**Background**

Motor makers who wind coils on a separate machine still have to get them into the stator slots. By hand this is slow, and the enamel gets nicked. They need a coil inserting machine for one operator. It draws a full set of wound coils and the slot wedges into a stator together, and makes those wedges itself from film on a roll.

**Goals**

- Stator: 162 mm outside with two flats 148 mm apart, bore 80 mm, stack 120 mm, 24 slots with 3.0 mm mouths, up to 15 kg wound.
- Drawing in a full set of coils takes up to 6 kN.
- Wedges: polyester film, 0.25 x 12 mm, in rolls 240 mm across on a 76 mm core. Each wedge stands at least 3 mm out of both ends of the stack.
- Machine time, without handling: at most 25 s a stator, wedges included.
- The stator is loaded by hand. Once seated, its middle is 1.0 to 1.3 m above the floor, and it stays there while both hands are on the controls.
- No nicked enamel.

**Constraints**

- Floor space: 2,200 mm long and 850 mm wide over everything, doors shut.
- Mass: at most 1,000 kg. Two people roll the machine into place; in use it stands firm.
- Supplies: 380 V three-phase, 16 A; air at 6 bar. There is no hydraulic supply.
- Two-hand control to ISO 13851: start buttons at least 260 mm apart, pressed within 0.5 s of each other. Opening a guard to the drives stops them.
- Volume: 60 machines a year.
- Maker: a machine-building shop that cuts, folds, welds and machines. It makes no press tools, moulds or casting patterns for this volume, and fitters assemble by hand.

**Design reasoning**

**Which way the tool points**

The work needs 6 kN along the bore. Blades hold the coils open, a stripper pushes the wire along them into the slots, and the wedges follow behind the wire. With the drive in line, the mechanism reaches 1,082 mm behind the faceplate's front, and the seated stator's middle lies 326 mm in front of it.

If the tool stands upright, that middle is at least 1,082 + 326 = 1,408 mm up, above the 1.3 m limit. At 60 degrees it is still 1,408 x sin 60 + 153 for the floor plate = 1,372 mm. A horizontal tool fits the floor space, but nothing keeps the stator against its seat while the operator presses two buttons.

I tilt the tool 30 degrees up toward the operator. The slope, tan 30 = 0.58, beats steel-on-steel friction of about 0.2, so the stator slides home and sits with up to 15 x 9.81 x 0.5 = 74 N. Its middle is 1,176 mm up.

The electrical cabinet is 330 deep. Beside the 660 body it would make 990 mm, over the width limit, so it goes on the back.

**Keeping 6 kN out of the body**

I could stand the screw's bearing on the floor plate. It would sit about 0.36 m above it, so the thrust would put 6 kN x cos 30 x 0.36 m = 1.9 kN m into that joint, and the welded body would have to stay true under it. Instead the thrust closes inside the head: jaws, arms, clamp shafts and their sleeves, faceplate, four 31.75 tie posts, support plate, two 30 mm guide shafts, rear plate and screw. Each guide shaft is held by M12 screws that see 3,000 / 84 = 36 MPa.

The body then carries little but weight. It is a weldment of S235 tube and plate with folded DC01 doors. Two solid bars on the slope are faced, tapped and reamed in one setting after welding, and the 30 mm faceplate sits on them with eight M12 screws and two dowels.

**The ram**

An air cylinder at 6 bar needs 6,000 / 0.6 = 10,000 mm2, a 113 mm bore, and it jumps when a sticking coil lets go. I use a 1.5 kW servo, a 24:48 toothed belt and a 25 x 10 ball screw. Thrust is 2 pi x 7.16 x 2 x 0.9 / 0.010 = 8.1 kN, and speed is 1,000 rpm x 10 mm = 167 mm/s.

A screw beside the tool would cock the ram on its guides, so it lies on the tool axis and runs inside a square hollow shaft. That shaft carries 6,000 N on about 365 mm2, or 16 MPa.

One 500 mm stroke does everything. For the first 290 mm only the 24 wedge pushers do any work. Then the hollow shaft's nose meets the stripper's spacers and takes the stripper 210 mm. Ball detents carry the blades along for 70 mm, until shoulders in the wedge guides stop them with their tips 4 mm beyond the core. The pushers stop 5 mm short of the core. A 130 mm wedge therefore stands out 5 mm at each end.

**Holding the stator**

One swinging arm would carry 6 kN at 251 mm from its shaft. On a 40 mm shaft that is 240 MPa, and by my estimate the jaw would give about 3.6 mm, which leaves too little wedge at the front. Two arms carry 3 kN each at 206 mm: 618 N m, 98 MPa, and about 1.2 mm at the jaw. The arms pinch onto their shafts, so the fitter can set them to the stack. Air cylinders of 25 bore swing them 45 degrees, until each lever meets a 10 mm dowel in its shaft's keeper. Without that stop, an arm whose cylinder came loose could swing on into its side screen. As drawn, the valve shuts the arms at rest, so a power cut in mid-stroke doesn't release the stator.

**Making 24 wedges**

Twenty-four dies round the tool would crowd it. I use one die and a turning magazine. A stepper feeds 130 mm of film. Cams on one shaft cut it, fold it into a magazine slot with a 3.2 mm punch, and index the magazine 15 degrees by pawl and ratchet. Separate cylinders would have to keep three motions in step 135 times a minute; one camshaft can't lose their order. The pushers reach into the magazine at both ends of the stroke, so they turn with it, on a thrust bearing in the ram plate.

**Pieces and processes at 60 a year**

- Plates are cut by laser or plasma, sheet is folded, tube is sawn. Bends have an inside radius of one thickness and relieved corners.
- Faceplate, support, ram and rear plates are milled. Both bearing seats in the rear plate are ground in one set-up.
- Magazine, tool base and housing are turned from C45, and the wire cuts their tracks and dovetails. These run straight through for that reason.
- There are 1,440 blades and 1,440 wedge guides a year. That justifies a cold-drawn O1 section, hardened and then ground where it fits.
- Stripper, gibs and plain bushes are bronze, against steel.
- Servo, screw, bearings, gearbox, belt, chain, cylinders and controls are bought. No piece made here needs a press tool, mould or casting pattern of its own; the louvres in the screen box need only a standard louvre punch and die, which is bought.

**Guards and controls**

The side doors, front door and lid each have a coded switch; any of them drops both contactors. A fixed screen closes each side of the tool. Its front stays open for loading, so it relies on two-hand control.

**Order of assembly**

The body is welded, machined and coated, then gets feet and castors. The head is built on the bench: faceplate, clamps and magazine, then wedge maker, ram, rear plate, servo and belt. It is slung in along the tool axis and bolted down. The tool, arms, controls and cabinet follow, then wiring, doors, lid and side screens.

**Check against the brief**

- Stator and film sizes: met. The blades' backs measure 79.5 mm across in the 80 mm bore, their lips, with the 2 mm gap for the wire between them, take 2.8 mm of each 3.0 mm mouth, and the reel holds a 240 mm roll on a 76 mm hub.
- Thrust of 6 kN: met, 8.1 kN rated.
- Wedge ends, 3 mm: to be tested. By calculation the rear end keeps at least 5 mm, and the front end about 3.8 mm after the clamp shafts bend; the arms and the play in the bushes take a little more.
- Machine time, 25 s: met. Wedges take 24 / 135 min = 10.7 s, the ram 2 x 3.0 s and the arms 2 x 0.5 s, so 17.7 s before ramps. With the cams slowed to 100 rpm, to give the film feed time for its ramps, it is 21.4 s.
- Loading height, 1,000 to 1,300 mm: met, 1,176 mm. The stator stays put by its own weight.
- Floor space, 2,200 x 850 mm: met, within 2,030 x 820 mm over side screens, rear hinges and touch screen.
- Mass, 1,000 kg: met, 870 kg estimated.
- Rolling: met. On its feet the wheels hang 2 mm clear. Full-height lock nuts would stop the feet after rising 1.2 mm, so the wheels would never reach the floor; thin nuts, 8 mm high, allow 16 - 8 = 8 mm. On an even floor each castor carries about 220 kg. On a rough one the stiff body can rock onto two diagonal castors at 435 kg each, too much for a rating of 350, so they are rated at 500. With a rolling resistance of about 3% on a smooth, level floor, the push is 870 x 9.81 x 0.03 = 256 N, or 128 N a person.
- Supplies: met. The two mains drives take 5.4 + 0.6 A and the control supply about 1 A, together 7 A of the 16.
- Start buttons: the 260 mm spacing is met, with 586 mm between centres. Against the hand and elbow of one arm, ISO 13851 asks for 550 mm or a shield. Heads of 40 mm would leave 546 mm between them, 4 mm short; heads of 30 mm leave 586 - 30 = 556 mm, so that is met too. A relay checks the 0.5 s, but it holds only the ram, not the arms.
- Guards: met for the three motors, by the four switches. Missed for the clamp cylinders, which keep their air until the shut-off cock is closed. Each needs its own closed-centre 5/3 valve, fed through the guard and two-hand relays, so that both arms stop and hold when a guard opens, a start button is let go or power fails; on a shared valve, air could pass across and let one arm push the other. The air they trap needs a vent for service. I still have to work out the circuit, hoses and places of these valves and the vent. The model below has none of this yet, and its release waits for it.
- Enamel: to be tested with real coils.

**What I accept**

- The servo can peak at 24 kN. That would put 392 MPa in the clamp shafts, enough to bend them, so I set the drive's torque limit at the rated 7.16 N m. That holds the thrust to 8.1 kN and the shafts to 98 x 8.1 / 6 = 132 MPa.
- Two-hand control protects the operator only, not a bystander, so fixed screens of folded 4.76 mm plate close both sides of the tool. They reach 500 mm out from the faceplate, past the clamp shafts, and stand at least 100 mm clear of the open arms, so that no hand is caught between. A bystander can still reach round their edges. That stays open: a light curtain across the front, or longer screens, has to be worked out before release. The open left arm comes within about 300 mm of its start button. ISO 13855 asks for 1,600 mm/s x the stopping time + 250 mm, which leaves 50 / 1,600 = 0.03 s, too short for relay, valve and arm. The start buttons therefore need shrouds, which aren't in the model yet. Shrouds that keep the hand from reaching ahead remove the 250 mm and leave 300 / 1,600 = 0.19 s, and the stopping time has to be measured against that.
- Until the clamp valve is changed, and so on no released machine, the arms close with air on and power off. Air must be vented before anyone works there. Letting go of the start buttons doesn't stop them either; they close with about 65 N at the jaws.
- The film feed needs 0.22 s at full speed, half a camshaft turn. Its ramps are to be tested; the inverter can slow the cams.
- The screw seats in the blades leave only 0.8 mm of wall.
- Another lamination needs another tool, magazine and pusher set.

design.py (build123d, millimetres) builds the pieces and their assembly, and ends with product, the parts list, where each made piece names the folder of its shop programs. Its other words: bodies: what moves as one, the first standing still; joins: how the copies of a body hold; joints: a tree, each at 0 in the pose drawn; stops: copies that meet at the end of a range; loops: pins that close a linkage; couples: gears, screws, belts and cables; followers: pushed along until they touch; springs: their two ends; cables: drawn only; order: each copy with the way it comes from, and how far; show: about six seconds of the product at work; yearly: how many are made in a year; spec: the ratings, loads, sizes and flows of such a product; drives: what moves each axis; tools: tool points with their payload; unit: two parts of one bought reducer or screw; harnesses: wires and cables with their ends, holds and runs, cut to length. Part 1 of 8:

FILE: design.py
"""Inclined servo stator coil inserter, with its own wedge maker."""

import functools
import itertools
import math
import re

from build123d import *


X, Y, Z = Vector(1, 0, 0), Vector(0, 1, 0), Vector(0, 0, 1)
ADD, CUT, KEEP = Mode.ADD, Mode.SUBTRACT, Mode.INTERSECT
SIDES = (-1, 1)  # left, right


def sin(angle):
    return math.sin(math.radians(angle))


def cos(angle):
    return math.cos(math.radians(angle))


def tan(angle):
    return math.tan(math.radians(angle))


def both(half, middle=0):
    return middle - half, middle + half


def grid(xs, ys):
    return [(x, y) for x in xs for y in ys]


def rect(xs, ys, r=0):
    return [(xs[0], ys[0], r), (xs[1], ys[0], r), (xs[1], ys[1], r), (xs[0], ys[1], r)]


def polar(r, angle, centre=(0, 0)):
    return centre[0] + r * cos(angle), centre[1] + r * sin(angle)


def ring(r, count, start=0, centre=(0, 0)):
    return [polar(r, start + 360 * k / count, centre) for k in range(count)]


def level(points, z):
    return [(x, y, z) for x, y in points]


def spot(point, way=Z, across=None):
    """A place whose z points that way, and whose x points across."""
    return Location(Plane(point, x_dir=across, z_dir=way))


# ---- Stock
THIN, SHEET, PLATE, HEAVY = 1.9, 2.28, 4.76, 12.7
TUBE, TUBE_W, TUBE_WALL, TUBE_R = 50.8, 31.75, 4.76, 6  # frame tubes
PITCH = {3: 0.5, 4: 0.7, 5: 0.8, 6: 1, 8: 1.25, 10: 1.5, 12: 1.75, 16: 2}
CLEAR = {3: 3.4, 4: 4.5, 5: 5.5, 6: 6.6, 8: 9, 10: 11, 12: 13.5}
CAP = {3: (5.5, 2.5), 4: (7, 3), 5: (8.5, 4), 6: (10, 5), 8: (13, 6), 10: (16, 8), 12: (18, 10)}  # ISO 4762: head, key
COUNTERBORE = {3: 6, 4: 8, 5: 9.5, 6: 11, 8: 14, 10: 17, 12: 19}
EDGE_BREAK = 0.3  # on cut edges that a hand meets
CENTRE_DEPTH = 4.5  # of the 60 degree centre holes
DOWEL_TIGHT, DOWEL_IN_IRON, DOWEL_FREE = 5.98, 5.99, 6.02  # reamers for a 6 mm dowel
N7, K5, N6 = -0.02, 0.01, 0.025  # bearing seats in housings and on shafts
F7 = -0.04  # shafts that hubs slide onto
ROOT_R, ROUNDED_SEAT = 0.76, 11.6  # inside corners of hardened pieces, and their counterbore for a part 10 across
UNDERCUT = (2.5, 0.3, 0.8)  # DIN 509 E: length, depth, radius
KEY = {5: (5, 3), 8: (7, 4)}  # DIN 6885: height, depth in the shaft
SHOULDER_SCREW = {8: (6, 11, 13, 5.5), 10: (8, 13, 16, 7), 16: (12, 18, 24, 11)}  # ISO 7379: thread, its length, head, its height

# ---- Body
WIDTH, LENGTH, SKIRT_Z, KNEE_Z, TOP_Z, LEAN = 660, 1320, 120, 812, 1440, 30
HALF = WIDTH / 2
INNER = HALF - PLATE  # inside of the side plates
SPAN = INNER - TUBE_W  # inside of the posts
BROW_Y = (TOP_Z - KNEE_Z) * tan(LEAN)
FLOOR_Z, FLOOR_T = 128, 25.4  # underside and thickness of the floor plate
DECK_Z = FLOOR_Z + FLOOR_T
SHOULDER_Z, SILL_Z = 790, 510  # top of the front posts, middle of the door sills
SLOPE_BAR = 38.1
FRONT_POST_Y, REAR_POST_Y, TOP_RAIL_Z = PLATE + TUBE / 2, LENGTH - TUBE / 2, TOP_Z - TUBE / 2
FOOT_X, FOOT_Y, FOOT_D = 299, (95, 1350), 105
FOOT_PLATE, FOOT_PLATE_Z, FOOT_PLATE_T = (62, 95, 40), 58, 15.88  # width, length before and behind the stud
LEG_Z = FOOT_PLATE_Z + FOOT_PLATE_T
CASTORS = grid(both(282), (232, 1105))
CASTOR_TURNS = (-25, 105, 180, 0)
CASTOR_HOLES, CASTOR_TRAIL, CASTOR_AXLE, WHEEL_D = grid(both(30), both(40)), 38, 76, 100
CASTOR_SCREWS = [(x + dx, y + dy) for x, y in CASTORS for dx, dy in CASTOR_HOLES]
VENT_HOLE, FLOOR_EYES = 4, grid([0], both(330, LENGTH / 2))  # vents of welded tubes, threads for eye bolts

# ---- Side doors: x from the folding joint to the rear, y up from the lower edge
FOLD_Y, DOOR_Z, DOOR_H, DOOR_DEPTH, DOOR_GAP, HINGE_GAP = 659, 543, 833, 16, 3, 2
REAR_HINGE_X, LEAF_FRONT, LEAF_KNEE = 551, -563, 238
DOOR_HINGE_Y = (142, 687)
HINGE_L, HINGE_W, HINGE_T, HINGE_AXIS, HINGE_HOLE_X, HINGE_HOLE_Y = 58, 54, 5.5, 6.5, 17, 18
WELD_NUT_HOLE = 7  # DIN 929 M5
WINDOW_LOW, WINDOW_HIGH, WINDOW_KNEE = 84, 753, 206
REAR_WINDOW = [(73, WINDOW_LOW), (461, WINDOW_LOW), (461, WINDOW_HIGH), (73, WINDOW_HIGH)]
FRONT_WINDOW = [(-474, WINDOW_LOW), (-95, WINDOW_LOW), (-95, WINDOW_HIGH), (-474 + (WINDOW_HIGH - WINDOW_KNEE) * tan(LEAN), WINDOW_HIGH), (-474, WINDOW_KNEE)]
REAR_LEAF = [(HINGE_GAP, 0), (REAR_HINGE_X - HINGE_GAP, 0), (REAR_HINGE_X - HINGE_GAP, DOOR_H), (HINGE_GAP, DOOR_H)]
FRONT_LEAF = [(LEAF_FRONT, 0), (-HINGE_GAP, 0), (-HINGE_GAP, DOOR_H), (LEAF_FRONT + (DOOR_H - LEAF_KNEE) * tan(LEAN), DOOR_H), (LEAF_FRONT, LEAF_KNEE)]
PANE_T, PANE_LAP, TAPE_T = 5, 24, 1
LEDGE, LEDGE_T, SEAL_W, SEAL_T = 19.05, 3.175, 12, 3  # the angle frame and the seal behind the cabinet's door
LATCH, CATCH_SCREWS, CATCH_DEPTH, CATCH_PLATE_T = (-534, 202), [(52, -10), (52, 10)], SHEET + LEDGE, 3
DOOR_HANDLE, DOOR_HANDLE_PITCH = (-351, 499), 94

# ---- Front door, tray
FRONT_DOOR_W, FRONT_DOOR_H, FRONT_DOOR_Z = 580, 544, 430
FRONT_HINGE_X, FRONT_HINGE_Z = -FRONT_DOOR_W / 2 - HINGE_GAP, (243, 647)
LOCK = (240, -4)
NAMEPLATE, NAMEPLATE_W, NAMEPLATE_H, NAMEPLATE_T = (43, 167), 294, 176, 1.21
NAMEPLATE_SCREWS = grid(both(NAMEPLATE_W / 2 - 12), both(NAMEPLATE_H / 2 - 12))
TRAY_DEPTH, TRAY_Z, TRAY_RIM, TRAY_ROOT, MAT_T = 211, 803, 22, 83, 3
REST_SPREAD, REST_SCREW_Z, REST_T = 190, 794, 10

# ---- Lid
LID_H, LID_FRONT_Y, LID_FOLD_Y, LID_BAR_W = 19.05, 372, 850, 31.75
LID_Z = TOP_Z + LID_H
LID_HINGE_Y, LID_HINGE_X = LENGTH - LID_BAR_W - HINGE_GAP, both(190)
LID_HANDLE_Y, LID_HANDLE_PITCH = 415, 96
LID_BAR_SCREWS = grid(both(260), [LENGTH - 18])
CROSS_RAILS = [(FRONT_POST_Y, SHOULDER_Z - TUBE / 2 - 4), (466, TOP_RAIL_Z), (LID_FOLD_Y, TOP_RAIL_Z)]  # y, z
REAR_RAIL_Z = (DECK_Z + TUBE / 2, 800, TOP_RAIL_Z)
STAY_PIVOTS, STAY_OPEN = [(1230, 1402), (996, 1448.5)], 365  # y, z on the body and on the lid

# ---- Door interlocks
INTERLOCK_L, INTERLOCK_W, INTERLOCK_H, INTERLOCK_SCREW_X = 36, 13, 26, both(11)
INTERLOCK_X, INTERLOCK_Y, MAGNET_DEPTH, SWITCH_DEPTH, LID_SWITCH_UP = 220, 200, 11.5, 27.5, 16

# ---- Cabinet
CABINET_DEPTH, CABINET_TOP, CABINET_HEEL, CABINET_RIM = 330, 1435, 185, 40
CABINET_Y = LENGTH + CABINET_DEPTH
CABINET_SCREW_X = both(200)
CABINET_DOOR_W, CABINET_DOOR_H = WIDTH - 2 * CABINET_RIM - 4, CABINET_TOP - CABINET_HEEL - 2 * CABINET_RIM - 2 * DOOR_GAP
CABINET_DOOR_Z = (CABINET_TOP + CABINET_HEEL) / 2
LEDGE_X, LEDGE_Y = (size / 2 + DOOR_GAP + LEDGE_T for size in (CABINET_DOOR_W, CABINET_DOOR_H))  # heels of the angles
CABINET_HINGE_X, CABINET_HINGE_Y, CABINET_LATCH_X = CABINET_DOOR_W / 2 + HINGE_GAP, both(430), CABINET_DOOR_W / 2 - 29
FAN, FAN_FRAME, FAN_HOLE, FAN_SCREWS = (165, 1271), 135, 113, grid(both(61.5), both(61.5))
OUTLET, ISOLATOR, MAINS_INLET = (165, 420), (200, 1180), (200, 260)  # on the right side
LAMP, LAMP_D, LAMP_POLE, LAMP_BASE, LAMP_LENS, LAMP_SCREWS = (-262, 1376), 46, 128, 187, 41, ring(22, 3, 90)
PANEL_W, PANEL_H, PANEL_Z, PANEL_STANDOFF = 540, 1070, 800, 20
PANEL_SCREWS = grid(both(200), both(522))
DIN_RAIL_Y, DIN_RAIL_L, RAIL_SCREW_X = (370, 140, -405), 440, both(205)
SERVO_DRIVE, INVERTER, STEPPER_DRIVE = (80, 180, 180), (105, 143, 158), (34, 118, 76)
DRIVE_X, DRIVE_Y = (-130, 10, 140), -135
DRIVE_SCREWS = [(x, y) for x, size in zip(DRIVE_X, (SERVO_DRIVE, INVERTER, STEPPER_DRIVE)) for y in both(size[1] / 2 + 7, DRIVE_Y)]

# ---- Circuit


def door_contacts(n):
    """Both channels run through the four door switches and the stop button in turn."""
    return f"CH1_{n} CH1_{n + 1} CH2_{n} CH2_{n + 1}"


FIELD_CABLES = {  # kind, diameter, nets; each core has a terminal of the row, in this order
    "Screen": ("4x0.25 screened", 5.3, "+24V 0V RS485_A RS485_B"),
    "Right clamp": ("2x0.25", 4.2, "+24V R_CLAMP"),
    "Right station": ("10x0.5", 8.3, f"R_NO R_NO2 R_NC R_NC2 FEEDBACK RESET {door_contacts(5)}"),
    "Right door": ("4x0.25", 4.8, door_contacts(4)),
    "Cam sensor 1": ("3x0.25", 4.3, "+24V 0V CAM_HOME"),
    "Lid": ("4x0.25", 4.8, door_contacts(2)),
    "Cam sensor 2": ("3x0.25", 4.3, "+24V 0V CAM_COUNT"),
    "Reel sensor": ("3x0.25", 4.3, "+24V 0V REEL"),
    "Front door": ("4x0.25", 4.8, door_contacts(3)),
    "Valve": ("2x0.5", 5, "VALVE 0V"),
    "Left station": ("6x0.5", 6.7, "L_NO L_NO2 L_NC L_NC2 +24V MODE"),
    "Left door": ("4x0.25", 4.8, door_contacts(1)),
    "Left clamp": ("2x0.25", 4.2, "+24V L_CLAMP"),
    "Ram sensor 1": ("3x0.25", 4.3, "+24V 0V RAM_HOME"),
    "Ram sensor 2": ("3x0.25", 4.3, "+24V 0V RAM_END"),
    "Lamp": ("4x0.5", 5.7, "GREEN AMBER RED 0V"),
    "Fan": ("2x0.5", 5, "+24V 0V"),
}
ROW_NETS = [(cable, net) for cable, (*_, nets) in FIELD_CABLES.items() for net in nets.split()]  # plug-in bridges join all +24V and all 0V
ROW_MARKS = " ".join(str(k + 1) for k in range(len(ROW_NETS)))
DEVICES = {  # width, height, depth, upper and lower terminals
    "End stop": (9, 46, 35, "screw", "screw"),
    "Earth terminals": (49.6, 50, 47, "1 2 3 4 5 6 7 8", "9 10 11 12 13 14 15 16"),
    "Main breaker": (54, 83, 70, "1 3 5", "2 4 6"),
    "Control breaker": (36, 83, 70, "1 3", "2 4"),
    "Branch breaker": (18, 83, 70, "1", "2"),
    "Contactor": (45, 77, 86, "1 3 5 21 A1", "2 4 6 22 A2"),
    "Power supply": (63, 125, 113, "L1 L2 PE", "M1 M2 P1 P2"),
    "Safety relay": (45, 99, 114, "A1 S33 S34 13 14 23 33", "S11 S12 S21 S22 24 34 A2"),
    "Two-hand relay": (45, 99, 114, "A1 13 14 23 Y1 Y2 A2", "T11 T12 T13 T14 T21 T22 T23 T24 24"),
    "Controller": (150, 90, 83, "L M " + " ".join(f"X{k}" for k in range(16)), " ".join(f"Y{k}" for k in range(16)) + " A B"),
    "Terminal row": (5.2 * len(ROW_NETS), 50, 47, ROW_MARKS, ROW_MARKS),
    "Servo drive": (*SERVO_DRIVE, "L1 L2 L3 PE P24 M24 STO PUL DIR ON RDY", "R1 R2"),
    "Inverter": (*INVERTER, "L1 L2 L3 PE RUN COM ERR", "U V W E"),
    "Stepper drive": (*STEPPER_DRIVE, "P24 M24 PUL DIR", "A1 A2 B1 B2"),
}
DEVICE_ROWS = (
    {"PE": "Earth terminals", "Q1": "Main breaker", "K1": "Contactor", "K2": "Contactor", "Q2": "Control breaker", "G1": "Power supply", "F1": "Branch breaker", "F2": "Branch breaker"},
    {"K3": "Safety relay", "K4": "Two-hand relay", "PLC": "Controller"},
    {"X1": "Terminal row"},
)
DRIVES = {"T1": "Servo drive", "T2": "Inverter", "T3": "Stepper drive"}

# ---- Cable ways
DUCT_W, DUCT_H, DUCT_SLOT_PITCH, SHORT_DUCT, LONG_DUCT = 40, 80, 20, 444, 1020
DUCT_X, DUCT_Y, LONG_DUCT_SCREWS = 245, (490, 250, 30, -320, -490), (-440, 0, 440)
FLOOR_DUCT_X, FLOOR_DUCT_Y, DUCT_SCREW_SLOT = 255, 680, 10
ROD_RAIL_D, RISER_SEAT, RISER_X, RISER_Y, RISER_DEPTH, RISER_BEND = 7.938, 8.1, 283, 90, 140, 30  # round bars that the cables are tied to
GROMMET_HOLE, GROMMETS = 40, [(-DUCT_X, 230), (DUCT_X, 230), (DUCT_X, 1364)]  # x, z in the cabinet's back
SERVO_GLANDS, SERVO_PLUG_Z = [(150, 230), (110, 230)], 130
BODY_STUD, TIE_MOUNT_H = (140, 1402), 7

# ---- Air plate and film reel
AIR_PLATE, AIR_PLATE_W, AIR_PLATE_H = (-35, 170), 300, 340
FRL, FRL_SCREWS, VALVE, VALVE_SCREWS = (-70, 170), grid(both(52), [32]), (60, 322), grid([0], both(17))
G1_8, G1_4 = (9.73, 0.907), (13.16, 1.337)  # ISO 228 pipe threads
FRL_PORT, SHUT_OFF_L, SHUT_OFF_PLUG, ELBOW_H, FITTING_L, BRANCH_L = (42, 30), 33, 16, 14, 21, 36
AIR_INLET = (AIR_PLATE[0] + FRL[0] - FRL_PORT[0] - SHUT_OFF_L - ELBOW_H, AIR_PLATE[1] - FRL_PORT[1])
VALVE_HALF, VALVE_OUTLETS, VALVE_EXHAUSTS, CYLINDER_PORT_Z = 17.5, both(9), both(25), (20, 112)
REEL_Z, REEL_D, REEL_CORE, REEL_W, REEL_ARM_X, REEL_SCREWS = 1160, 280, 76, 15, 14, ring(26, 3)
FILM_T, FILM_W, FILM_ROLL_D = 0.25, 12, 240
REEL_BOSS, REEL_WINDOW_R, REEL_SHIM = (-9.6, REEL_ARM_X - 3), 88, 0.5
WAVE_WASHER, WAVE_WASHER_T, WAVE_WASHER_H = (17.2, 24), 0.25, 0.9

# ---- Faceplate. Head frame: origin on the tool axis in the faceplate's front, y up the slope, z out along the tool
TOOL_X, TOOL_UP, FACE_PROUD = -35, 228, 8
FACE_W, FACE_L = 650, 725
FACE_T = 30
UP, OUT = Vector(0, sin(LEAN), cos(LEAN)), Vector(0, -cos(LEAN), sin(LEAN))
HEAD = spot(Vector(TOOL_X, 0, KNEE_Z) + UP * TOOL_UP + OUT * FACE_PROUD, OUT, X)
FACE_SCREW_X, FACE_SCREW_Y = INNER - SLOPE_BAR / 2, [-197 + 221 * k for k in range(4)]
FACE_SCREWS = grid(both(FACE_SCREW_X, -TOOL_X), FACE_SCREW_Y)
FACE_DOWEL_Y = -120  # under the button boxes
FACE_DOWELS, FACE_DOWEL_TIGHT, FACE_DOWEL_FREE = grid(both(FACE_SCREW_X, -TOOL_X), [FACE_DOWEL_Y]), 9.98, 10.02
SLOPE_BAR_ENDS = [(z - HEAD.position.Z + FACE_T * sin(LEAN)) / cos(LEAN) for z in (SHOULDER_Z, TOP_Z)]
SMALL_COVER, LARGE_COVER, COVER_T, COVER_EDGE = (-102, 341, 76, 148), (19, 303, 96, 200), 5, 11  # x, y, width, length
FACE_SLOTS = [(-45, 301), (116, 267), (116, 402)]
FACE_SLOT_L, SLOT_BOLTS = 84, [(-45, 310), (-45, 286), (116, 276), (116, 414)]
SPARE_HOLES = [(54, 484), (90, 484), (326, -9), *grid(both(127), both(17, -191))]  # M8
SETTING_PIN, SETTING_PIN_L, SETTING_PIN_THREAD = (-148, 230), 55, 13
SADDLE_WAY, SADDLE_BORE = (0, 24, -11), 8
SENSOR_ARM, SENSOR_TURNS, SENSOR_GAP = -FACE_SLOTS[0][0], (0, -80), 2  # both cam sensors look at the camshaft
POSTS, POST_D, POST_FLATS, POST_FLAT_Z = grid(both(95), both(191)), 31.75, 27, (50, 75)
BOX_X, BOX_W, BOX_DEPTH, BOX_Y, BOX_L, BOX_BASE_T = 293, 64, 90, 4 - TOOL_UP, (136, 186), 12.7
BOX_CABLE, BOX_CABLE_D, BUTTON_Y = (19, 71), 14, (47, 95, 146)
SIDE_SCREEN_X, SIDE_SCREEN_Y = (-392, 420), 95  # outer faces, middle
SIDE_SCREEN_FOOT, SIDE_SCREEN_H, SIDE_SCREEN_L = (136, 230), 370, 500  # width and height of the foot on the faceplate
SIDE_SCREEN_SCREWS = grid([121], (-95, 0, 95))

# ---- Screen
SCREEN_AT, SCREEN_LEAN, SCREEN_TURN, SCREEN_SWING = Vector(268, 224, 1349), 17, -4, (-12, 20)
SCREEN_W, SCREEN_H, SCREEN_DEPTH = 235, 224, 82
HMI_X, HMI_Y, HMI_FRAME, HMI_CUTOUT, HMI_GLASS = 3, 135, (204, 152), (192, 138), (156, 98)
HMI_CLAMP_Y = both(45)
LOUVRE_L, LOUVRE_W, LOUVRE_H, LOUVRE_Y = 60, 10, 5, [95 + 22 * k for k in range(6)]
SCREEN_COVER_SCREWS = grid(both(102), (0, SCREEN_H))
SCREEN_PLATE_T, SCREEN_LEVER_R, SCREEN_POST = 6.35, 48, 31.75
SCREEN_SEAT = Location(SCREEN_AT, (-SCREEN_LEAN, 0, 0))
SCREEN_FOOT = (HEAD.inverse() * SCREEN_SEAT).position - Y * 15  # the post's axis, in the head frame
SCREEN_POST_SCREWS = [(-9.5, -9.5), (9.5, 9.5)]
SCREEN_CABLE, SCREEN_POST_WAY, SCREEN_POST_BORE, SCREEN_WAY, SCREEN_PIVOT_H = (0, -3), 13, 74, 15, 10

# ---- Stator and tool, along the head's z
SLOTS = 24
STEP = 360 / SLOTS
STATOR_D, STATOR_FLATS, STATOR_Z, STACK = 162, 148, 266, 120
STATOR_LEAD = [(45, 22, 407), (48, 5, 527)]  # the winding's sleeved start
STATOR_TAIL = [(10, -60, 213), (10, -105, 203), (10, -142, 199), (10, -190, 215), (10, -234, 203), (10, -262, 184)]  # its bare end
BORE_R, SLOT_MOUTH, BLADE_GAP = 40, 3, 2
BLADE_ROOT, BLADE_LIP, BLADE_Z, BLADE_L, BLADE_SCREW_Z, BLADE_SEAT, BLADE_TRAVEL = 32, 41, 80, 240, 20, 36.5, 70
TRACK_IN, TRACK_OUT, TRACK_W, GUIDE_R, DOVETAIL_R = 41.7, 46.7, 5.4, 52, 56
TRACKS = ring((TRACK_IN + TRACK_OUT) / 2, SLOTS)
HOLDER_L, HOLDER_BORE, STOP_RING_T, STOP_RING_SCREWS, DETENT_Z = 70, 48.2, 10, ring(29, 4, 45), 55
STRIPPER_Z, STRIPPER_H, STRIPPER_TRAVEL, SPACERS = BLADE_Z + HOLDER_L, 40, 210, (40, 80)
DETENTS, DETENT_R, DETENT_BALL, DETENT_GROOVE, DETENT_GROOVE_Z = 4, 25.8, 5, 6, SPACERS[1] - HOLDER_L + DETENT_Z
MOUNT_D, MOUNT_T, MOUNT_REGISTER, MOUNT_SCREWS = 280, 12, 236, ring(130, 6, 30)
BASE_D, BASE_H = 190, 16
BASE_REGISTER, REGISTER_H, REGISTER_PLAY, TRACK_MOUTH = 120, 4, 0.04, 8.5
FLANGE_D, FLANGE_Z, HOUSING_D, HOUSING_Z, NOSE_Z = 176, 43, 140, 121, 205
HOUSING_SCREWS, HOUSING_DOWELS, NOSE_SCREW_R, NOSE_FOOT, NOSE_FLUTE = ring(79, 6), ring(79, 2, 30), 61.5, 14, 10
NOSE_SCREWS = ring(NOSE_SCREW_R, 6, 30)
GUIDE_L, DOVETAIL_L, GUIDE_FOOT, GUIDE_BACK = STATOR_Z - BASE_H, HOUSING_Z - BASE_H, BLADE_LIP + 0.2, GUIDE_R - 0.4
GUIDE_RELIEF = (BLADE_Z - STOP_RING_T - BASE_H, BLADE_Z + BLADE_TRAVEL - BASE_H)
GUIDE_POINT = [(GUIDE_L - 18, GUIDE_BACK + 0.5), (GUIDE_L + 3, GUIDE_BACK - 3), (GUIDE_L + 3, GUIDE_BACK + 0.5)]
JACKING_HOLES = [polar(106, angle) for angle in (62, 199, 302)]
PLUG_H, PLUG_KNOB, PLUG_KNOB_L = 30, 24, 45
PLUG_SHELF, SHELF_HALF = (55, 75), 48  # on the air plate

# ---- Magazine and ram
MAGAZINE_D, MAGAZINE_END, MAGAZINE_BEARING_Z, MAGAZINE_MOUTH, MAGAZINE_BORE = 95, -285, -40, 4.2, 50
MAGAZINE_BODY, MAGAZINE_SHOULDER_Z = MAGAZINE_D - 0.07, MAGAZINE_BEARING_Z + 24
RETAINER_D, RETAINER_SCREWS = 168, ring(78.5, 4)
COUPLING_D, COUPLING_L, COUPLING_SCREWS = 74, 35, ring(30, 2)
RATCHET_R, RATCHET_ROOT, RATCHET_FACE, RATCHET_HUB, RATCHET_SCREW_Z = 67, 57, 28.9, 55, -18
SUPPORT_Z, SUPPORT_T, SUPPORT_BORE, SUPPORT_HALF, EYE_Y = -245, 31, 105, 165, 25
CHUTE_WINDOW, TOOLING_HOLES = (4, 58), grid(both(85), both(120))
BRAKE_ANGLE, BRAKE_BLOCK, BRAKE_BLOCK_H, BRAKE_BLOCK_SCREWS, BRAKE_AXIS_Z = 210, (49, 92), 32, grid([76], both(17)), 15
SHOE_W, SHOE_H, SHOE_BACK, SHOE_POCKET_END, BRAKE_SPRING_L = 30, 27, 57, 64, 19
SHOE_POCKET = rect((20, SHOE_POCKET_END), both(SHOE_W / 2 + 0.05), 6.5)
RAM_TRAVEL, RAM_Z, RAM_T, REAR_Z, REAR_T, REAR_HALF = 500, -843, 38, -980, 38, 175
THRUST = 6000  # newtons to draw the coils in
PUSHER_W, PUSHER_T, PUSHER_TIP, PUSHER_BASE_Z, PUSHER_SEAT = 4.8, 4.4, -239, -790, 15  # 0.6 of play each way in its track
PUSHER_HUB, THRUST_SEAT = (50 + N6, -59, -52), 70.03  # take a 51110, whose seat washer centres itself in an H8 bore
HOLLOW, HOLLOW_WALL, HOLLOW_SEAT, HOLLOW_NOSE, HOLLOW_PLAY = 34.925, 3, 22, 12, 0.4
PICK_UP = RAM_TRAVEL - STRIPPER_TRAVEL  # the ram's lost motion before it meets the stripper
HOLLOW_Z = STRIPPER_Z - sum(SPACERS) - PICK_UP  # front of the hollow shaft's nose
ROD_Z, ROD_D = HOLLOW_Z - 25, 19.95
ROD_SHOULDER = STRIPPER_Z - sum(SPACERS) - ROD_Z
KEEPER_T, KEEPER_SCREWS = 15, ring(60, 6)
GUIDES, GUIDE_D, GUIDE_SEAT, BUSH_SCREWS = grid(both(130), [0]), 30, 10, ring(30, 4, 45)
LEAD, SCREW_L, NUT_SEAT, NUT_RECESS, NUT_SCREWS = 10, 670, 64, 2.5, [polar(25.5, a) for a in (0, 45, 135, 180, 225, 315)]
BELT_PITCH, BELT_W, BELT_TEETH, SERVO_TEETH, SCREW_TEETH, SERVO_Y = 8, 20, 90, 24, 48, 213.81
BELT_LAND, BELT_BACK, BELT_TOOTH = 0.69, 1.55, [(0.96, 3.17), (1.77, 2.61), (2.37, 1.56), (2.9, 0)]  # HTD 8M
NUT_NIPPLE = Rot(0, 0, 22.5) * spot((31, 0, -7.5), X)
CUP_D, CUP_SEAT = 52, 16
BEARING_CAP_T, BEARING_CAP_SCREWS, BEARING_CAP_PORT = 8, ring(33, 4, 45), (0, 26.5)
PULLEY_Z, PULLEY_W, PULLEY_L, PULLEY_HUB, PULLEY_FLANGE_SCREWS = REAR_Z - 55, 26, 40, 38, ring(22.5, 3, 30)
SCREW_END, SERVO_END, PULLEY_SCREW_Z = (17, 5, 10.8), (22, 8, 14.3), 7 - PULLEY_L  # shaft, key, top of the keyway
MOTOR_PLATE_T, MOTOR_PLATE_SCREWS, SERVO_SCREWS = 12, grid(both(70), (80, 112)), ring(72.5, 4, 45)
STAND_SCREW_Y, SERVO_SOCKETS = (-100, -40), [(0, 84, -105), (0, 84, -148)]
BELT_GUARD, BELT_GUARD_SCREWS, BELT_GUARD_STANDOFF = rect(both(91), (-80 - SERVO_Y, 77)), grid(both(72), (-64, 52)), 50  # from the servo's axis
SENSOR_RAIL_Y, RAM_SENSOR_Z = -92, (RAM_Z - RAM_T + 3, RAM_Z + RAM_TRAVEL - 3)

# ---- Wedge maker. z from the support plate's front
WEDGE = HEAD * Pos(0, 0, SUPPORT_Z)
DIE_Y, FILM_Y, FILM_ROOF, CHEEK_Y, CHEEK_TOP = 48, 58, 58.8, 64, 148
CHEEK_IN, CHEEK_OUT, CHEEK_L, BRACKET_T = 16, 40, 168, 12
CHEEK_X = (CHEEK_IN + CHEEK_OUT) / 2
DIE_SCREW_Y, DIE_SCREW_Z, CHEEK_SCREW_Y, GIB_SCREW_Y = DIE_Y + 6, (40, 140), (82, 134), (112, 138)
CHEEK_DOWEL_Y, CHEEK_NIPPLES = (108, 84), grid([120], (30, 104))  # rear and front; y, z
CUT_Z, PUNCH_Z, PUNCH_L, PUNCH_T, EDGE_Y, CUTTER_BEVEL, DIE_VEE = 7, 14, 152, 3.2, FILM_Y + 3.2, 60, 2.9
BAR_HALF, BAR_TOP, PUNCH_BACK, CUTTER_BACK = CHEEK_IN - 0.03, 140, 108, 116
CAM_Y, CAM_BASE, CAM_W, CAM_HUB, ROLLER_D, ROLLER_W = 210, 40, 10, 13, 22, 12
ROLLER_Y = CAM_Y - CAM_BASE - ROLLER_D / 2
PUNCH_LIFT, CUTTER_LIFT, INDEX_LIFT = 19, 6, 21
CAM_PEAKS, CAM_PIN_Z = (235, 297, 180), -6  # cutter, punch, index
CAMSHAFT_D, HUB_BORE = 20 + K5, 20.02
PAWL_BAR_Z = CHEEK_L + BRACKET_T
PAWL_Z = PAWL_BAR_Z + 12
ROLLER_Z = (22, 98, PAWL_Z)  # faces that carry the cam followers
PUNCH_SCREWS, CUTTER_SCREW_Y = grid([98], (80, 104, 128)), (92, 106)
RETURN_SPRING_X, RETURN_SPRING_Z, RETURN_SPRING_L = -9, (28, 58, 150), 60
RETURN_SPRING_Y, SPRING_POCKET = CHEEK_Y - 2, 10.5
PAWL_PIVOT, PAWL_TIP, PAWL_POST, PAWL_STOP, SPRING_ANCHOR = (75, 78), (-18.5, -43), (-14, 17), (84, 94), (60, 160)
POST_TAIL, POST_GROOVE = 7, 1.3
CHAIN_PITCH, CHAIN_ROLLER, SPROCKET_TEETH, CHAIN_SPAN, SPROCKET_HUB, SPROCKET_W = 12.7, 8.51, 16, 12, 12, 7.2  # 08B
SPROCKET_R = CHAIN_PITCH / 2 / sin(180 / SPROCKET_TEETH)
GEAR_Y, GEAR_PLATE_T, GEAR_PLATE_SCREWS = CAM_Y + CHAIN_SPAN * CHAIN_PITCH, 12, grid(both(25), (252, 278))
WORM_Y, WORM_RATIO, WORM_FACE, WORM_FLANGE, GEARBOX_SCREWS, CAM_MOTOR_SCREWS = 30, 10, 29, 66, ring(32.5, 4), ring(37.5, 4, 45)
GEAR_SPIGOT, GEAR_SHAFT_WAY, MOTOR_GLAND = 55.05, 30, (0, 80, -130)
CHAIN_GUARD, CHAIN_GUARD_SCREWS, CHAIN_GUARD_STANDOFF, CHAIN_GUARD_STEP = rect(both(49), (CAM_Y - 44, GEAR_Y + 48)), grid([0], (256, 284)), 25, 262
GEAR_PIN_Z, GEAR_SHOULDER = -GEAR_PLATE_T - WORM_FACE - SUPPORT_T - SPROCKET_HUB / 2, -31.5

# ---- Film feed. Origin on the feed roller, x to the rear, z to the right
FEED_Y, FEED_BACK, FEED_D, FEED_WEB, FEED_WEB_T, CHUTE_R = 150, 60, 30, 16, 8, 70
FEED = WEDGE * spot((0, FEED_Y, -SUPPORT_T - FEED_BACK), X, -Z)
PINCH_X, PINCH_PIVOT_Y, PINCH_POST = FEED_D + FILM_T, -32, (-15, 45)
FEED_SCREWS, CHUTE_SCREWS, STEPPER_SCREWS = grid([58], (-52, -5)), [(2, -37), (-10, -60)], grid(both(23.57), both(23.57))
FEED_FOOT_T, FEED_FOOT_TOP, FEED_FOOT_SCREWS, ROLLER_SCREW_Z = 18, 12, grid([9 - FEED_BACK], (-28, 3)), 12

# ---- Clamps
CLAMP_X, CLAMP_Y, CLAMP_D, CLAMP_END = 185, 170, 40, 484
SLEEVE_D, SLEEVE_L, SLEEVE_FLANGE, SLEEVE_FLANGE_T, SLEEVE_SCREWS, SLEEVE_SINK = 68, 214, 118, 12, ring(47, 3, 60), 18
SLEEVE_SPIGOT, CLAMP_BUSH_D, COLLAR_Z, CLAMP_KEEPER_SCREWS = 60, 48, -35, ring(38, 3, 30)
ARM_ANGLE, ARM_L, ARM_TOP, ARM_Z, JAW_T, ARM_SCREW_Y, ARM_SCREW_Z = 23.5, 226, 52, STATOR_Z + STACK, 8, 36, (17, 43)
JAW_SCREWS = [(0, -175), (0, -210)]
CLAMP_SWING, LEVER_R, LEVER_Z, CYLINDER_L = 45, 50, -75, 225
CLAMP_JOURNAL, CLAMP_TAIL, LEVER_HUB, LEVER_KEYWAY, LEVER_KEY_Z = CLAMP_D - 0.05, 30, 19, 18.3, LEVER_Z + 7.5
LEVER_SEAT = (CLAMP_TAIL + F7, LEVER_Z - 4.4, COLLAR_Z - 0.05)
CLAMP_KEEPER_D, KEEPER_NIPPLE_Z, GREASE_GROOVE, CYLINDER_POST_HEX = 92, -9, (CLAMP_D + 2, -22, -18), 22.225
LEVER_WEB, CLAMP_STOP_R, CLAMP_STOP_D, CLAMP_STOP_DEPTH = (15, 9), 38, 10, 13  # the lever's half widths; the dowel that it meets when open
LEVER_TAPER = math.degrees(math.atan((LEVER_WEB[0] - LEVER_WEB[1]) / (LEVER_R + 10)))
CLAMP_STOP_ANGLE = CLAMP_SWING / 2 - LEVER_TAPER + math.degrees(math.asin((LEVER_WEB[0] * cos(LEVER_TAPER) + CLAMP_STOP_D / 2) / CLAMP_STOP_R))
CLAMP_STOPS = [polar(CLAMP_STOP_R, 270 + s * (CLAMP_STOP_ANGLE - 90)) for s in SIDES]
LEVER_PIN = (CLAMP_X - LEVER_R * cos(CLAMP_SWING / 2), CLAMP_Y + LEVER_R * sin(CLAMP_SWING / 2))
CYLINDER_SLANT = 5
CYLINDER_PIVOT = polar(CYLINDER_L, CYLINDER_SLANT - 90, LEVER_PIN)


# ======== Features


def sketch(corners):
    """A face through (x, y) or (x, y, radius) corners."""
    with BuildSketch(mode=Mode.PRIVATE) as face:
        Polygon(*[c[:2] for c in corners], align=None)
        for x, y, radius in (c for c in corners if len(c) > 2 and c[2]):
            fillet(face.vertices().sort_by_distance((x, y, 0))[0], radius)
    return face.sketch


def raise_face(face, start, end, plane=Plane.XY, mode=ADD):
    extrude(plane.offset(start) * face, end - start, dir=plane.z_dir, mode=mode)


def prism(corners, start, end, plane=Plane.XY, mode=ADD):
    raise_face(sketch(corners), start, end, plane, mode)


def radial(corners, start, end, count=SLOTS, first=0, mode=CUT):
    """One outline, repeated round the z axis."""
    face = sketch(corners).face()
    raise_face(Sketch([Rot(0, 0, first + 360 * k / count) * face for k in range(count)]), start, end, mode=mode)


def block(xs, ys, zs, mode=ADD, r=0):
    prism(rect(xs, ys, r), *zs, mode=mode)


def mirrored(half):
    """An outline that is symmetric about x = 0, from its right half."""
    return [*half, *[(-c[0], *c[1:]) for c in reversed(half) if c[0]]]


def doubled(half):
    """An outline that is symmetric about y = 0, from its upper half."""
    return [*half, *[(c[0], -c[1], *c[2:]) for c in reversed(half) if c[1]]]


def turned(profile, place=Location(), mode=ADD):
    """Revolves (radius, z) corners about the z axis of the place."""
    revolve(place * (Plane.XZ * sketch(profile)), Axis(place.position, place.z_axis.direction), mode=mode)


def barrel(d, start, end, edge=0.5, hole=0):
    """A round on the z axis with chamfered ends."""
    r = d / 2
    turned([(hole / 2, start), (r - edge, start), (r, start + edge), (r, end - edge), (r - edge, end), (hole / 2, end)])


def peg(d, points, way, length, mode=ADD):
    with Locations(*[spot(p, way) for p in points]):
        Cylinder(d / 2, length, align=(Align.CENTER, Align.CENTER, Align.MIN), mode=mode)


def rod(d, start, end, at=((0, 0),), mode=ADD):
    peg(d, level(at, start), Z, end - start, mode)


def bore(d, start, end, at=((0, 0),)):
    rod(d, start, end, at, CUT)


def drill(d, points, way, depth):
    peg(d, points, way, depth, CUT)


def tap(m, points, way, depth):
    """Blind threads, drilled three pitches deeper."""
    drill(m - PITCH[m], points, way, depth + 3 * PITCH[m])
    drill(m, points, way, depth)


def sink(m, points, way, through, depth=0):
    """Counterbored clearance holes for cap screws."""
    drill(CLEAR[m], points, way, through)
    drill(COUNTERBORE[m], points, way, depth or m + 1)


def rounded_seat(points, way, depth):
    """Counterbores with a radius round the floor."""
    for point in points:
        turned([(0, 0), (ROUNDED_SEAT / 2, 0), (ROUNDED_SEAT / 2, depth, ROOT_R), (0, depth)], spot(point, way), CUT)


def ream(d, points, way, depth):
    """Blind dowel holes, drilled a little deeper."""
    drill(round(d - 0.2, 1), points, way, depth + 1)
    drill(d, points, way, depth)


def keyway(width, length, shaft, middle):
    """DIN 6885, on the +y side of a shaft."""
    prism(rect(both(length / 2, middle), both(width / 2), width / 2 - 0.01), shaft / 2 - KEY[width][1], shaft, Plane.ZX, CUT)


def slot(length, width, start, end, at, angle=90):
    with BuildSketch(mode=Mode.PRIVATE) as slots:
        with Locations(*at):
            SlotOverall(length, width, rotation=angle)
    raise_face(slots.sketch, start, end, mode=CUT)


def break_edges(piece, *sides, outline=True):
    """Chamfers the outline and the cut-outs of the lowest (-1) or highest (1) face."""
    faces = [piece.faces().filter_by(Plane.XY).sort_by(Axis.Z, reverse=side > 0)[0] for side in sides]
    wires = [wire for face in faces for wire in face.inner_wires() if len(wire.edges()) > 1] + [face.outer_wire() for face in faces if outline]
    chamfer([edge for wire in wires for edge in wire.edges()], EDGE_BREAK)


def hexagon(flats, start, end, mode=ADD):
    prism(ring(flats / 2 / cos(30), 6), start, end, mode=mode)


def turn_at(before, corner, after):
    """The unit step to the left at a mitred corner, and the angle turned there."""
    a, b = (Vector(*corner[:2]) - Vector(*before[:2])).normalized(), (Vector(*after[:2]) - Vector(*corner[:2])).normalized()
    return Z.cross(a + b) / (1 + a.dot(b)), math.degrees(math.atan2(a.cross(b).Z, a.dot(b)))


def corner_turns(corners):
    return [turn_at(corners[k - 1], c, corners[(k + 1) % len(corners)]) for k, c in enumerate(corners)]


def inset(corners, by):
    """An anticlockwise outline, moved inward."""
    return [(c[0] + step.X * by, c[1] + step.Y * by) for c, (step, _) in zip(corners, corner_turns(corners))]


def rounded(corners, r):
    return [(*c[:2], r) for c in corners]


def pan(corners, t, depth):
    """Sheet with its outer face on z = 0 and a flange folded down from each edge; the corners are relieved."""
    flat, turns = inset(corners, 2 * t), corner_turns(corners)
    prism(flat, -t, 0)
    for k in range(len(flat)):
        start, end = Vector(*flat[k - 1]), Vector(*flat[k])
        edge, length = Plane(end, x_dir=(end - start).cross(Z), z_dir=start - end), (end - start).length
        prism([(-0.5, 0), (2 * t, 0, 2 * t), (2 * t, -depth), (t, -depth), (t, -t, t), (-0.5, -t)], 0, length, edge)
        prism(rect((t, 2 * t), (-depth, -2.5 * t)), 0.2 - t * tan(turns[k][1] / 2), length + t * tan(turns[k - 1][1] / 2) - 0.2, edge)


def break_rim(piece):
    """Chamfers the cut edges of a pan's flanges."""
    chamfer([edge for edge in piece.edges().group_by(Axis.Z)[0] if edge.length > PLATE], EDGE_BREAK)


def folded(path, t, start, end, plane=Plane.XY):
    """Sheet bent along a path, lying to its left; the inside radius is one thickness."""
    ends = [Z.cross(Vector(*b) - Vector(*a)).normalized() for a, b in (path[:2], path[-2:])]
    turns = [(ends[0], 0), *[turn_at(*path[k : k + 3]) for k in range(len(path) - 2)], (ends[1], 0)]
    near = [(*p, angle and (2 * t if angle > 0 else t)) for p, (_, angle) in zip(path, turns)]
    far = [(p[0] + step.X * t, p[1] + step.Y * t, angle and (t if angle > 0 else 2 * t)) for p, (step, angle) in zip(path, turns)]
    prism(near + far[::-1], start, end, plane)


def tube(w, h, start, end, plane=Plane.XY, wall=TUBE_WALL, r=TUBE_R):
    prism(rect(both(w / 2), both(h / 2), r), start, end, plane)
    prism(rect(both(w / 2 - wall), both(h / 2 - wall), r - wall), start, end, plane, CUT)


def sleeve(outside, inside, length):
    """A plain ring standing on z = 0: washers, and the room that bearing rings and coil springs take"""
    with BuildPart() as piece:
        rod(outside, 0, length)
        bore(inside, 0, length)
    return piece.part


def hinge_holes(x, ys):
    return [(x, y) for middle in ys for y in both(HINGE_HOLE_Y, middle)]


def slope_y(z, depth):
    """Where a plane that lies so deep under the faceplate's front passes a height."""
    return (z - KNEE_Z) * tan(LEAN) + (depth - FACE_PROUD) / cos(LEAN)


# ======== Body


def make_floor_plate():
    with BuildPart() as plate:
        front, rear = PLATE + TUBE, LENGTH - TUBE
        prism(mirrored([(SPAN, PLATE), (SPAN, front), (INNER, front), (INNER, rear), (SPAN, rear), (SPAN, LENGTH)]), 0, FLOOR_T)
        tap(8, level(CASTOR_SCREWS, 0), Z, 15)
        tap(4, [(INTERLOCK_X + x, SWITCH_DEPTH, FLOOR_T) for x in INTERLOCK_SCREW_X], -Z, 8)
        tap(4, level(grid(both(FLOOR_DUCT_X), [FLOOR_DUCT_Y + y for y in LONG_DUCT_SCREWS]), FLOOR_T), -Z, 8)
        tap(12, level(FLOOR_EYES, FLOOR_T), -Z, FLOOR_T)
        bore(G1_4[0], 0, FLOOR_T, [AIR_INLET])  # ISO 228 G1/4, for the shop's air
        bore(RISER_SEAT, 0, FLOOR_T, grid(both(RISER_X), [RISER_Y]))
    return plate.part


def make_front_post():
    with BuildPart() as post:
        tube(TUBE_W, TUBE, 0, SHOULDER_Z - LEG_Z)
        drill(CLEAR[8], [(x, -TUBE / 2, z - LEG_Z) for x, z in hinge_holes(0, FRONT_HINGE_Z)], Y, TUBE_WALL)  # room for the tips of the hinge screws
        drill(VENT_HOLE, [(0, TUBE / 2, 20)], -Y, TUBE_WALL)
    return post.part


def make_rear_post():
    with BuildPart() as post:
        tube(TUBE_W, TUBE, 0, TOP_Z - LEG_Z)
        drill(VENT_HOLE, [(0, TUBE / 2, 20)], -Y, TUBE_WALL)
    return post.part


def make_side_rail():
    with BuildPart() as rail:
        tube(TUBE, TUBE_W, 0, LENGTH - 2 * TUBE - PLATE, Plane.ZX)
        drill(4, [(x, INTERLOCK_Y + y - TUBE - PLATE, TUBE / 2) for x, y in grid(both(SWITCH_DEPTH - PLATE - TUBE_W / 2), INTERLOCK_SCREW_X)], -Z, TUBE_WALL)
    return rail.part


def top_rail_nose():
    return slope_y(TOP_RAIL_Z, FACE_T + SLOPE_BAR) - (LENGTH - TUBE)


def make_top_rail():
    y, z = STAY_PIVOTS[0]
    with BuildPart() as rail:
        tube(TUBE, TUBE_W, top_rail_nose() - TUBE, 0, Plane.ZX)
        split(bisect_by=Plane((0, top_rail_nose(), 0), z_dir=-OUT))  # mitre against the slope bar
        drill(VENT_HOLE, [(0, -20, -TUBE / 2)], Z, TUBE_WALL)
        drill(6, [(TUBE_W / 2, y + TUBE - LENGTH, z - TOP_RAIL_Z)], -X, TUBE_WALL)
    return rail.part


def make_cross_rail():
    with BuildPart() as rail:
        tube(TUBE, TUBE, -SPAN, SPAN, Plane.YZ)
        drill(4, [(INTERLOCK_X + x, TUBE / 2, LID_SWITCH_UP) for x in INTERLOCK_SCREW_X], -Y, TUBE_WALL)
    return rail.part


def make_rear_rail():
    with BuildPart() as rail:
        tube(TUBE, TUBE, -SPAN, SPAN, Plane.YZ)
        drill(8, [(x, TUBE / 2, 0) for x in CABINET_SCREW_X], -Y, TUBE_WALL)
        drill(6, [(x, y - REAR_POST_Y, TUBE / 2) for x, y in LID_BAR_SCREWS], -Z, TUBE_WALL)
    return rail.part


def make_slope_bar():
    with BuildPart() as bar:
        block(both(SLOPE_BAR / 2), both(FACE_L), (-SLOPE_BAR, 0))
        for end, s in zip(SLOPE_BAR_ENDS, SIDES):  # both ends are cut level
            split(bisect_by=Plane((0, end, 0), z_dir=Vector(0, cos(LEAN), sin(LEAN)) * -s))
        bore(12, -SLOPE_BAR, 0, grid([0], FACE_SCREW_Y))
        bore(FACE_DOWEL_TIGHT, -SLOPE_BAR, 0, [(0, FACE_DOWEL_Y)])
    return bar.part


def make_foot_plate():
    width, before, behind = FOOT_PLATE
    with BuildPart() as plate:
        block(both(width / 2), (-before, behind), (0, FOOT_PLATE_T), r=3)
        bore(16, 0, FOOT_PLATE_T)
    return plate.part


def make_side_plate():
    doors = [FRONT_LEAF[0], *REAR_LEAF[1:3], *FRONT_LEAF[3:]]
    outline = [(0, SKIRT_Z), (LENGTH, SKIRT_Z), (LENGTH, TOP_Z), (BROW_Y, TOP_Z), (0, KNEE_Z)]
    with BuildPart() as plate:
        prism([(y - FOLD_Y, z - DOOR_Z) for y, z in outline], -PLATE, 0)
        prism(rounded(inset(doors, -DOOR_GAP), 3), -PLATE, 0, mode=CUT)
        bore(5, -PLATE, 0, hinge_holes(REAR_HINGE_X + HINGE_HOLE_X, DOOR_HINGE_Y))
        bore(CLEAR[5], -PLATE, 0, [(LATCH[0] - x, LATCH[1] + y) for x, y in CATCH_SCREWS])
        break_edges(plate, *SIDES)
    return plate.part


def make_front_plate():
    with BuildPart() as plate:
        block(both(INNER), (SKIRT_Z - FRONT_DOOR_Z, TRAY_Z - FRONT_DOOR_Z), (-PLATE, 0))
        block(both(FRONT_DOOR_W / 2 + DOOR_GAP), both(FRONT_DOOR_H / 2 + DOOR_GAP), (-PLATE, 0), CUT, 3)
        bore(5, -PLATE, 0, hinge_holes(FRONT_HINGE_X - HINGE_HOLE_X, [z - FRONT_DOOR_Z for z in FRONT_HINGE_Z]))
        bore(6, -PLATE, 0, [(x, REST_SCREW_Z - FRONT_DOOR_Z) for x in rest_screws()])
        break_edges(plate, *SIDES)
    return plate.part


def rest_screws():
    return [x for middle in both(REST_SPREAD, TOOL_X) for x in both(17, middle)]


def stand_screws():
    return [(HEAD * Pos(0, y, REAR_Z - REAR_T / 2)).position for y in STAND_SCREW_Y]


def make_stand_cheek():  # carries the rear plate
    low, high = stand_screws()
    top = high.Z - DECK_Z + 25
    with BuildPart() as cheek:
        prism([(-150, 0), (150, 0), (60, top, 10), (-20, top, 10)], 0, HEAVY)
        bore(14.5, 0, HEAVY, [(p.Y - low.Y, p.Z - DECK_Z) for p in (low, high)])
        bore(60, 0, HEAVY, [(0, 90)])  # cable way
    return cheek.part


def make_air_plate():
    with BuildPart() as plate:
        prism(mirrored([(AIR_PLATE_W / 2, 0), (AIR_PLATE_W / 2, AIR_PLATE_H, 10)]), -PLATE, 0)
        bore(5, -PLATE, 0, [(FRL[0] + x, FRL[1] + y) for x, y in FRL_SCREWS])
        bore(4, -PLATE, 0, [(VALVE[0] + y, VALVE[1] + x) for x, y in VALVE_SCREWS])
    return plate.part


def make_plug_shelf():  # the alignment plug is kept here, knob down
    with BuildPart() as shelf:
        prism(mirrored([(SHELF_HALF, -SHELF_HALF, 15), (SHELF_HALF, SHELF_HALF)]), -PLATE, 0)
        bore(PLUG_KNOB + 1, -PLATE, 0)
    return shelf.part


def make_reel_arm():
    with BuildPart() as arm:
        prism(mirrored([(19, -22, 10), (19, TOP_Z - TUBE - REEL_Z)]), 0, HEAVY)
        bore(12, 0, HEAVY)
        bore(12, 0, HEAVY, [(0, REEL_WINDOW_R)])  # M12 x 1, for the sensor that sees the reel turn
    return arm.part


def riser_path():
    """Up from a hole in the floor, along the slope, and up to the second cross rail: y, z."""
    ys = RISER_Y, CROSS_RAILS[1][0]
    return [(ys[0], DECK_Z - 15), *[(y, KNEE_Z + (y - slope_y(KNEE_Z, RISER_DEPTH)) / tan(LEAN)) for y in ys], (ys[1], TOP_Z - TUBE)]


def make_cable_riser():
    with BuildPart() as riser:
        with BuildLine(Plane.YZ):
            FilletPolyline(*riser_path(), radius=RISER_BEND)
        with BuildSketch(Plane((0, *riser_path()[0]))):
            Circle(ROD_RAIL_D / 2)
        sweep()
    return riser.part


def make_cable_rail():  # under the cross rails
    with BuildPart() as rail:
        peg(ROD_RAIL_D, [(0, CROSS_RAILS[1][0] - 10, 0)], Y, REAR_POST_Y - CROSS_RAILS[1][0] + 10)
    return rail.part


def make_levelling_foot():
    with BuildPart() as foot:
        turned([(0, 0), (FOOT_D / 2, 0, 2), (FOOT_D / 2, 10, 4), (24, 27, 10), (8, 28), (8, 104), (0, 104)])
        hexagon(24, 27, 42)
    return foot.part


def make_castor_plate():
    with BuildPart() as plate:
        block(both(42), both(50), (-4, 0), r=8)
        rod(62, -9, -4)
        bore(9, -4, 0, CASTOR_HOLES)
    return plate.part


def make_castor_fork():
    leg = [(30, -14), (-34, -14), (-CASTOR_TRAIL - 14, -CASTOR_AXLE - 13, 10), (-CASTOR_TRAIL + 13, -CASTOR_AXLE - 13, 10), (30, -26, 8)]
    with BuildPart() as fork:
        barrel(72, -18, -9.05, 2)
        for y in (-25, 22):
            prism(leg, y, y + 3, Plane.XZ)
        peg(10, [(-CASTOR_TRAIL, -25, -CASTOR_AXLE)], Y, 50)
        peg(17, [(-CASTOR_TRAIL, y, -CASTOR_AXLE) for y in (-31, 25)], Y, 6)
    return fork.part


def make_castor_wheel():
    with BuildPart() as wheel:
        turned(doubled([(5.05, 21.8), (14, 21.8), (16, 10), (34, 10), (37, 19), (WHEEL_D / 2, 19, 9)]))
    return wheel.part


# ======== Doors, lid, tray


def pane_studs(window):
    corners = inset(window, -PANE_LAP / 2)
    sides = zip(corners, corners[1:] + corners[:1])
    return corners + [((a[0] + b[0]) / 2, (a[1] + b[1]) / 2) for a, b in sides if math.dist(a, b) > 500]


@functools.cache
def make_right_rear_leaf():
    with BuildPart() as leaf:
        pan(REAR_LEAF, SHEET, DOOR_DEPTH)
        prism(rounded(REAR_WINDOW, 3), -SHEET, 0, mode=CUT)
        break_edges(leaf, 1, outline=False)
        bore(WELD_NUT_HOLE, -SHEET, 0, hinge_holes(HINGE_HOLE_X, DOOR_HINGE_Y) + hinge_holes(REAR_HINGE_X - HINGE_HOLE_X, DOOR_HINGE_Y))
    return leaf.part


def make_left_rear_leaf():
    return mirror(make_right_rear_leaf(), Plane.YZ)


@functools.cache
def make_right_front_leaf():
    with BuildPart() as leaf:
        pan(FRONT_LEAF, SHEET, DOOR_DEPTH)
        prism(rounded(FRONT_WINDOW, 3), -SHEET, 0, mode=CUT)
        break_edges(leaf, 1, outline=False)
        bore(WELD_NUT_HOLE, -SHEET, 0, hinge_holes(-HINGE_HOLE_X, DOOR_HINGE_Y))
        bore(CLEAR[5], -SHEET, 0, ring(DOOR_HANDLE_PITCH / 2, 2, 90 - LEAN, DOOR_HANDLE))
        bore(22.3, -SHEET, 0, [LATCH])
        drill(4, [(INTERLOCK_Y - FOLD_Y + x, 0, -MAGNET_DEPTH) for x in INTERLOCK_SCREW_X], Y, SHEET)
    return leaf.part


def make_left_front_leaf():
    return mirror(make_right_front_leaf(), Plane.YZ)


def pane(window):
    with BuildPart() as glazing:
        prism(rounded(inset(window, -PANE_LAP), 6), -PANE_T, 0)
        bore(7, -PANE_T, 0, pane_studs(window))
    return glazing.part


def make_rear_pane():
    return pane(REAR_WINDOW)


def make_front_pane():
    return pane(FRONT_WINDOW)

def glazing_tape(window):
    with BuildPart() as tape:
        prism(inset(window, -5.5), -TAPE_T, 0)
        prism(inset(window, -0.5), -TAPE_T, 0, mode=CUT)
    return tape.part


def make_pane_stud():
    with BuildPart() as stud:
        rod(12, 0, TAPE_T)  # projection-welded
        rod(5, 0, TAPE_T + 12)
    return stud.part


def make_pane_nut():
    with BuildPart() as nut:
        rod(11.8, 0, 1)
        hexagon(8, 1, 5)
        bore(5, 0, 5)
    return nut.part


def make_hinge_nut():
    with BuildPart() as nut:
        hexagon(10, 0, 4)
        rod(WELD_NUT_HOLE - 0.05, -0.7, 0)  # pilot
        bore(5, -0.7, 4)
    return nut.part


def make_hinge_fixed_leaf():
    with BuildPart() as leaf:
        block((0.5, HINGE_W / 2), both(HINGE_L / 2), (0, HINGE_T), r=3)
        peg(12, [(0, -HINGE_L / 2, HINGE_AXIS)], Y, HINGE_L)
        block(both(6.6), both(14.1), (0, 14), CUT)
        peg(6, [(0, -15, HINGE_AXIS)], Y, 30)
        with Locations(*level(hinge_holes(HINGE_HOLE_X, [0]), HINGE_T)):
            CounterSinkHole(CLEAR[5] / 2, 5.6, counter_sink_angle=90)
    return leaf.part
